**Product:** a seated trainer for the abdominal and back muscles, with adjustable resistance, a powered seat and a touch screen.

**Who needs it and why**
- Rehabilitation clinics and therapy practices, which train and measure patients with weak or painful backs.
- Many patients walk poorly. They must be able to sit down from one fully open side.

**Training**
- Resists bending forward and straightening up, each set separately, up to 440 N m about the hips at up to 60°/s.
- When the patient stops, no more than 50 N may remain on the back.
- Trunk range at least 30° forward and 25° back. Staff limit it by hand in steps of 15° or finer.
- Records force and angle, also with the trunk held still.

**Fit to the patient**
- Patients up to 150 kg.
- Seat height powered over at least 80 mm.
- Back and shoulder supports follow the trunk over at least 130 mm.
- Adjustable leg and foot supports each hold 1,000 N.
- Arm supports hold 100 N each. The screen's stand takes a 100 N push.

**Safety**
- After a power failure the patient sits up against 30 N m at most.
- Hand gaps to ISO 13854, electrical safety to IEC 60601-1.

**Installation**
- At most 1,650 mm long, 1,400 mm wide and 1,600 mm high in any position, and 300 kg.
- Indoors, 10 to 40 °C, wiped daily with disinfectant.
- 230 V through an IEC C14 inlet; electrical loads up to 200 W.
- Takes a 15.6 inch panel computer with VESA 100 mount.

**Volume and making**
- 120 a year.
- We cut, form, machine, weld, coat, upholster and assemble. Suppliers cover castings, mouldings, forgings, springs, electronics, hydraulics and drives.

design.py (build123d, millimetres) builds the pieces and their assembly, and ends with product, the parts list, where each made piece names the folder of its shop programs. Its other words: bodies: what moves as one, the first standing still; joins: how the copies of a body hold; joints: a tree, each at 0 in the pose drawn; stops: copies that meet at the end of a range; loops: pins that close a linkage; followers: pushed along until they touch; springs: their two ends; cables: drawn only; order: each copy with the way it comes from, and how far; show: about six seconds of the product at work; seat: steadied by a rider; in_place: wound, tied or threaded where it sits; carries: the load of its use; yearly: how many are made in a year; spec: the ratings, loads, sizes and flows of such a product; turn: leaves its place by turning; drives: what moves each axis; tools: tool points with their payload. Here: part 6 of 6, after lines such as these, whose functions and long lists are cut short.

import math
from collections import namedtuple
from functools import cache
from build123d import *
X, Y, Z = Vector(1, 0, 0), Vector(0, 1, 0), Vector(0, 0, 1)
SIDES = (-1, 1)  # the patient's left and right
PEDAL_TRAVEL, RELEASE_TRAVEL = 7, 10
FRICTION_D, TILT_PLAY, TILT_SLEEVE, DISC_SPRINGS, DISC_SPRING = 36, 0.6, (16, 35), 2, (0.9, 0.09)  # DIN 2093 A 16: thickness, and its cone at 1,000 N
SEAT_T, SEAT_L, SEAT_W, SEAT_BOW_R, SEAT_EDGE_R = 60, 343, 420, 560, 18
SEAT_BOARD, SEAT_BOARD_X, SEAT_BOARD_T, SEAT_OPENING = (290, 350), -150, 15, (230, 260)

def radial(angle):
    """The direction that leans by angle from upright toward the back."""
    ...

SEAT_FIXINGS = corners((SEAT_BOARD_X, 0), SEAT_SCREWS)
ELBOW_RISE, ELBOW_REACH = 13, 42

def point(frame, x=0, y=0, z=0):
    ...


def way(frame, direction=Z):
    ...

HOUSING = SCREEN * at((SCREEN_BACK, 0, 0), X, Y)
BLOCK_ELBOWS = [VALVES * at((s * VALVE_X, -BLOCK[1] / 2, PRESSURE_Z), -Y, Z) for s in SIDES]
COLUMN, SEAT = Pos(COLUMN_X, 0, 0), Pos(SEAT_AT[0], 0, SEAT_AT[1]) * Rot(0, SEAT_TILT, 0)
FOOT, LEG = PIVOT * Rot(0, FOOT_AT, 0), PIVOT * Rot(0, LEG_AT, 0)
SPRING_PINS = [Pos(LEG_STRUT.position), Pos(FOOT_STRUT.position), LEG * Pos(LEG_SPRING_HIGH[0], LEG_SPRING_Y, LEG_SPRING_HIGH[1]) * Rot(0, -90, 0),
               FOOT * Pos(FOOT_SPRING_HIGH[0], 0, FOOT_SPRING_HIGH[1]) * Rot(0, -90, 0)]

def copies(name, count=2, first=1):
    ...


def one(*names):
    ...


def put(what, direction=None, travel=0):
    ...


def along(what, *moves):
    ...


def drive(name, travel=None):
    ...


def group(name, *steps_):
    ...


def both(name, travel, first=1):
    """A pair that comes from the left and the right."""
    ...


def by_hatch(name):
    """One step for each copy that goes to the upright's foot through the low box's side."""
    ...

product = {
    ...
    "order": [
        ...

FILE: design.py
        put("@lift", Z, 310), along("Actuator pin-2", Y * -32.5, Z * 90), put("Actuator clip-2", Z, 80),
        group("lumbar", put("Lumbar bracket-1"), put("Bracket root-1", way(SEAT, -X), 20), put("Runner block-1", way(SEAT, X), 20),
              put("Lumbar shell-1", X, 30), *drive("Lumbar screw"), put("Lumbar pad-1", radial(-80), 80),
              *[put([f"Runner inner-{n}", f"Runner outer-{n}"], Y * s, 40) for n, s in enumerate(SIDES, 1)], *drive("Runner screw", 45)),
        along("@lumbar", Vector(way(SEAT, X)) * 30, Y * -260), *both("Cheek washer", 20), *drive("Cheek screw"),
        group("upright", put("Rear upright-1"), put("Upright head-1", Z, 30), put("Upright foot-1", -X, 20), put("Low box-1", -X, 20), put("Low box side-1", Y, 20),
              put("Cross tube cap-1", Y, 20), put("Cross tube-1", Y, 20), put("Cross tube plug-1", Y, 45), *both("Head plug", 20)),
        along("@upright", Z * 5, X * 260), *by_hatch("Upright washer"), *by_hatch("Upright screw"), *drive("Brace bolt"), put("Box hatch-1", Y, 20), *drive("Hatch screw"),
        group("seat", put("Seat board-1"), put(copies("Tee nut", 4), way(SEAT), 20), put("Seat foam-1", way(SEAT), 30), {"put": ["Seat cover-1"], "in_place": "tied"}),
        put(copies("Seat washer", 4), way(SEAT), 20), put("@seat", way(SEAT), 20),
        *[along(f"Seat screw-{n}", Vector(way(SEAT, -Z)) * 30, Y * y) for n, (_, y) in enumerate(SEAT_FIXINGS, 1)],
        # footrest and leg roller
        group("footrest", put("Footrest arm-1"), put("Footrest pivot tube-1", way(FOOT, -Z), 40), put(copies("Footrest lug"), way(FOOT, -X), 50),
              put("Foot bar collar-1", way(FOOT), 40), put("Foot bar-1", Y, 300), put([*copies("Pedal lug"), "Pedal guard-1"], way(FOOT, X), 20),
              *both("Pivot bush", 30), *both("Foot sleeve", 170), *both("Pedal spacer", 20), put("Pedal spring-1", way(FOOT, X), 30),
              group("pedal", put("Pedal-1"), put("Pedal nut-1", way(FOOT, X), 20), *drive("Pedal screw")), put("@pedal", way(FOOT, X), 30),
              put("Pedal pin-1", -Y, 100), put("Pedal clip-1", way(FOOT), 10)),
        put("@footrest", Z, 60), put("Footrest pin-1", -Y, 240),

        group("leg", put("Leg arm-1"), put("Leg pivot tube-1", way(LEG, -Z), 30), put("Leg axle-1", way(LEG), 30), put(copies("Arm lug"), way(LEG, -X), 20),
              *both("Pivot bush", 30, 3), put("@Leg roller 1", -Y, 450), put("Leg roller cap-1", -Y, 40), put("Bar plug-3", Y, 20)),
        put("@leg", Z, 60), put("Leg pin-1", Y, 190), *drive("Pin screw"),
        put(one("Leg spring tube", "Leg spring rod", "Leg release"), -X, 40),
        along(one("Footrest spring tube", "Footrest spring rod", "Footrest spring button"), Vector(way(FOOT, -X)) * 6, X * -60),
        along(copies("Spring pin", 3), Y * -29, X * -60), along("Spring pin-4", Y * -29, Vector(way(FOOT, -X)) * 40), *[put(f"Spring clip-{n}", way(frame), 12) for n, frame in enumerate(SPRING_PINS, 1)],
        # screen
        put("Post panel-1", X, 40), put("Panel grommet-1", X, 20), put("Post back-1", -X, 40), *drive("Panel screw"),
        group("screen", put("Screen housing-1"), put("Screen grommet-1", way(HOUSING, -Z), 20), put("Tilt block-1", way(HOUSING, -Z), 20),
              put("Screen stiffener-1", way(HOUSING), 50), *drive("Housing screw"), put("Panel computer-1", way(HOUSING), 50), *drive("VESA screw"),
              put("Bezel tape-1", way(HOUSING), 20), group("bezel", put("Screen bezel-1"), put("Card reader-1", way(HOUSING, -Z), 20)), put("@bezel", way(HOUSING), 20)),
        put("@screen", Z, 60), put(copies("Friction washer"), Z, 40), put("Tilt sleeve-1", Y, 60),
        *[put(name, Y, 25) for name in copies("Disc spring", DISC_SPRINGS)], *drive("Tilt bolt"),
    ],
    "show": [
        {"move": {"seat": 70, "pedal": PEDAL_TRAVEL, "leg release": RELEASE_TRAVEL, "screen": 6}, "seconds": 1},
        {"move": {"footrest spring": -15, "leg spring": 26, "shoulder slide": -80}, "seconds": 1},
        {"move": {"pedal": 0, "leg release": 0}, "seconds": 0.3},
        {"move": {"lever": -60, "shoulder slide": -20}, "seconds": 1.3},
        {"move": {"lever": 2, "shoulder slide": -80}, "seconds": 1.2},
        {"move": {"lever": -60, "shoulder slide": -20}, "seconds": 1.2},
        {"move": {"lever": 0, "shoulder slide": -60}, "seconds": 1.2},
    ],
    "drives": [{"joint": "seat", "by": one("Actuator housing", "Actuator rod"), "rated": 3000, "peak": 3000, "speed": 10, "brake": True}],  # its screw locks itself
    "tools": [{"on": "Seat cover-1", "at": point(SEAT, SEAT_BOARD_X, 0, SEAT_T / 2), "payload_kg": 150}],
    "carries": [{"on": ["Seat cover-1"], "newtons": 1500}],
    "spec": {"size": [1446, 1062, 1360], "grams": 240000, "volts": 230, "watts": 200, "mates": [["Screen housing-1", "VESA 100"]],
             "loads": [{"joint": "lever", "newton_metres": 440}],
             "flows": [{"of": "hydraulic oil", "bar": 180, "bore": 5, **{end: point(elbow, ELBOW_REACH - 3, 0, ELBOW_RISE) for end, elbow in zip(("in", "out"), BLOCK_ELBOWS)}}]},
}
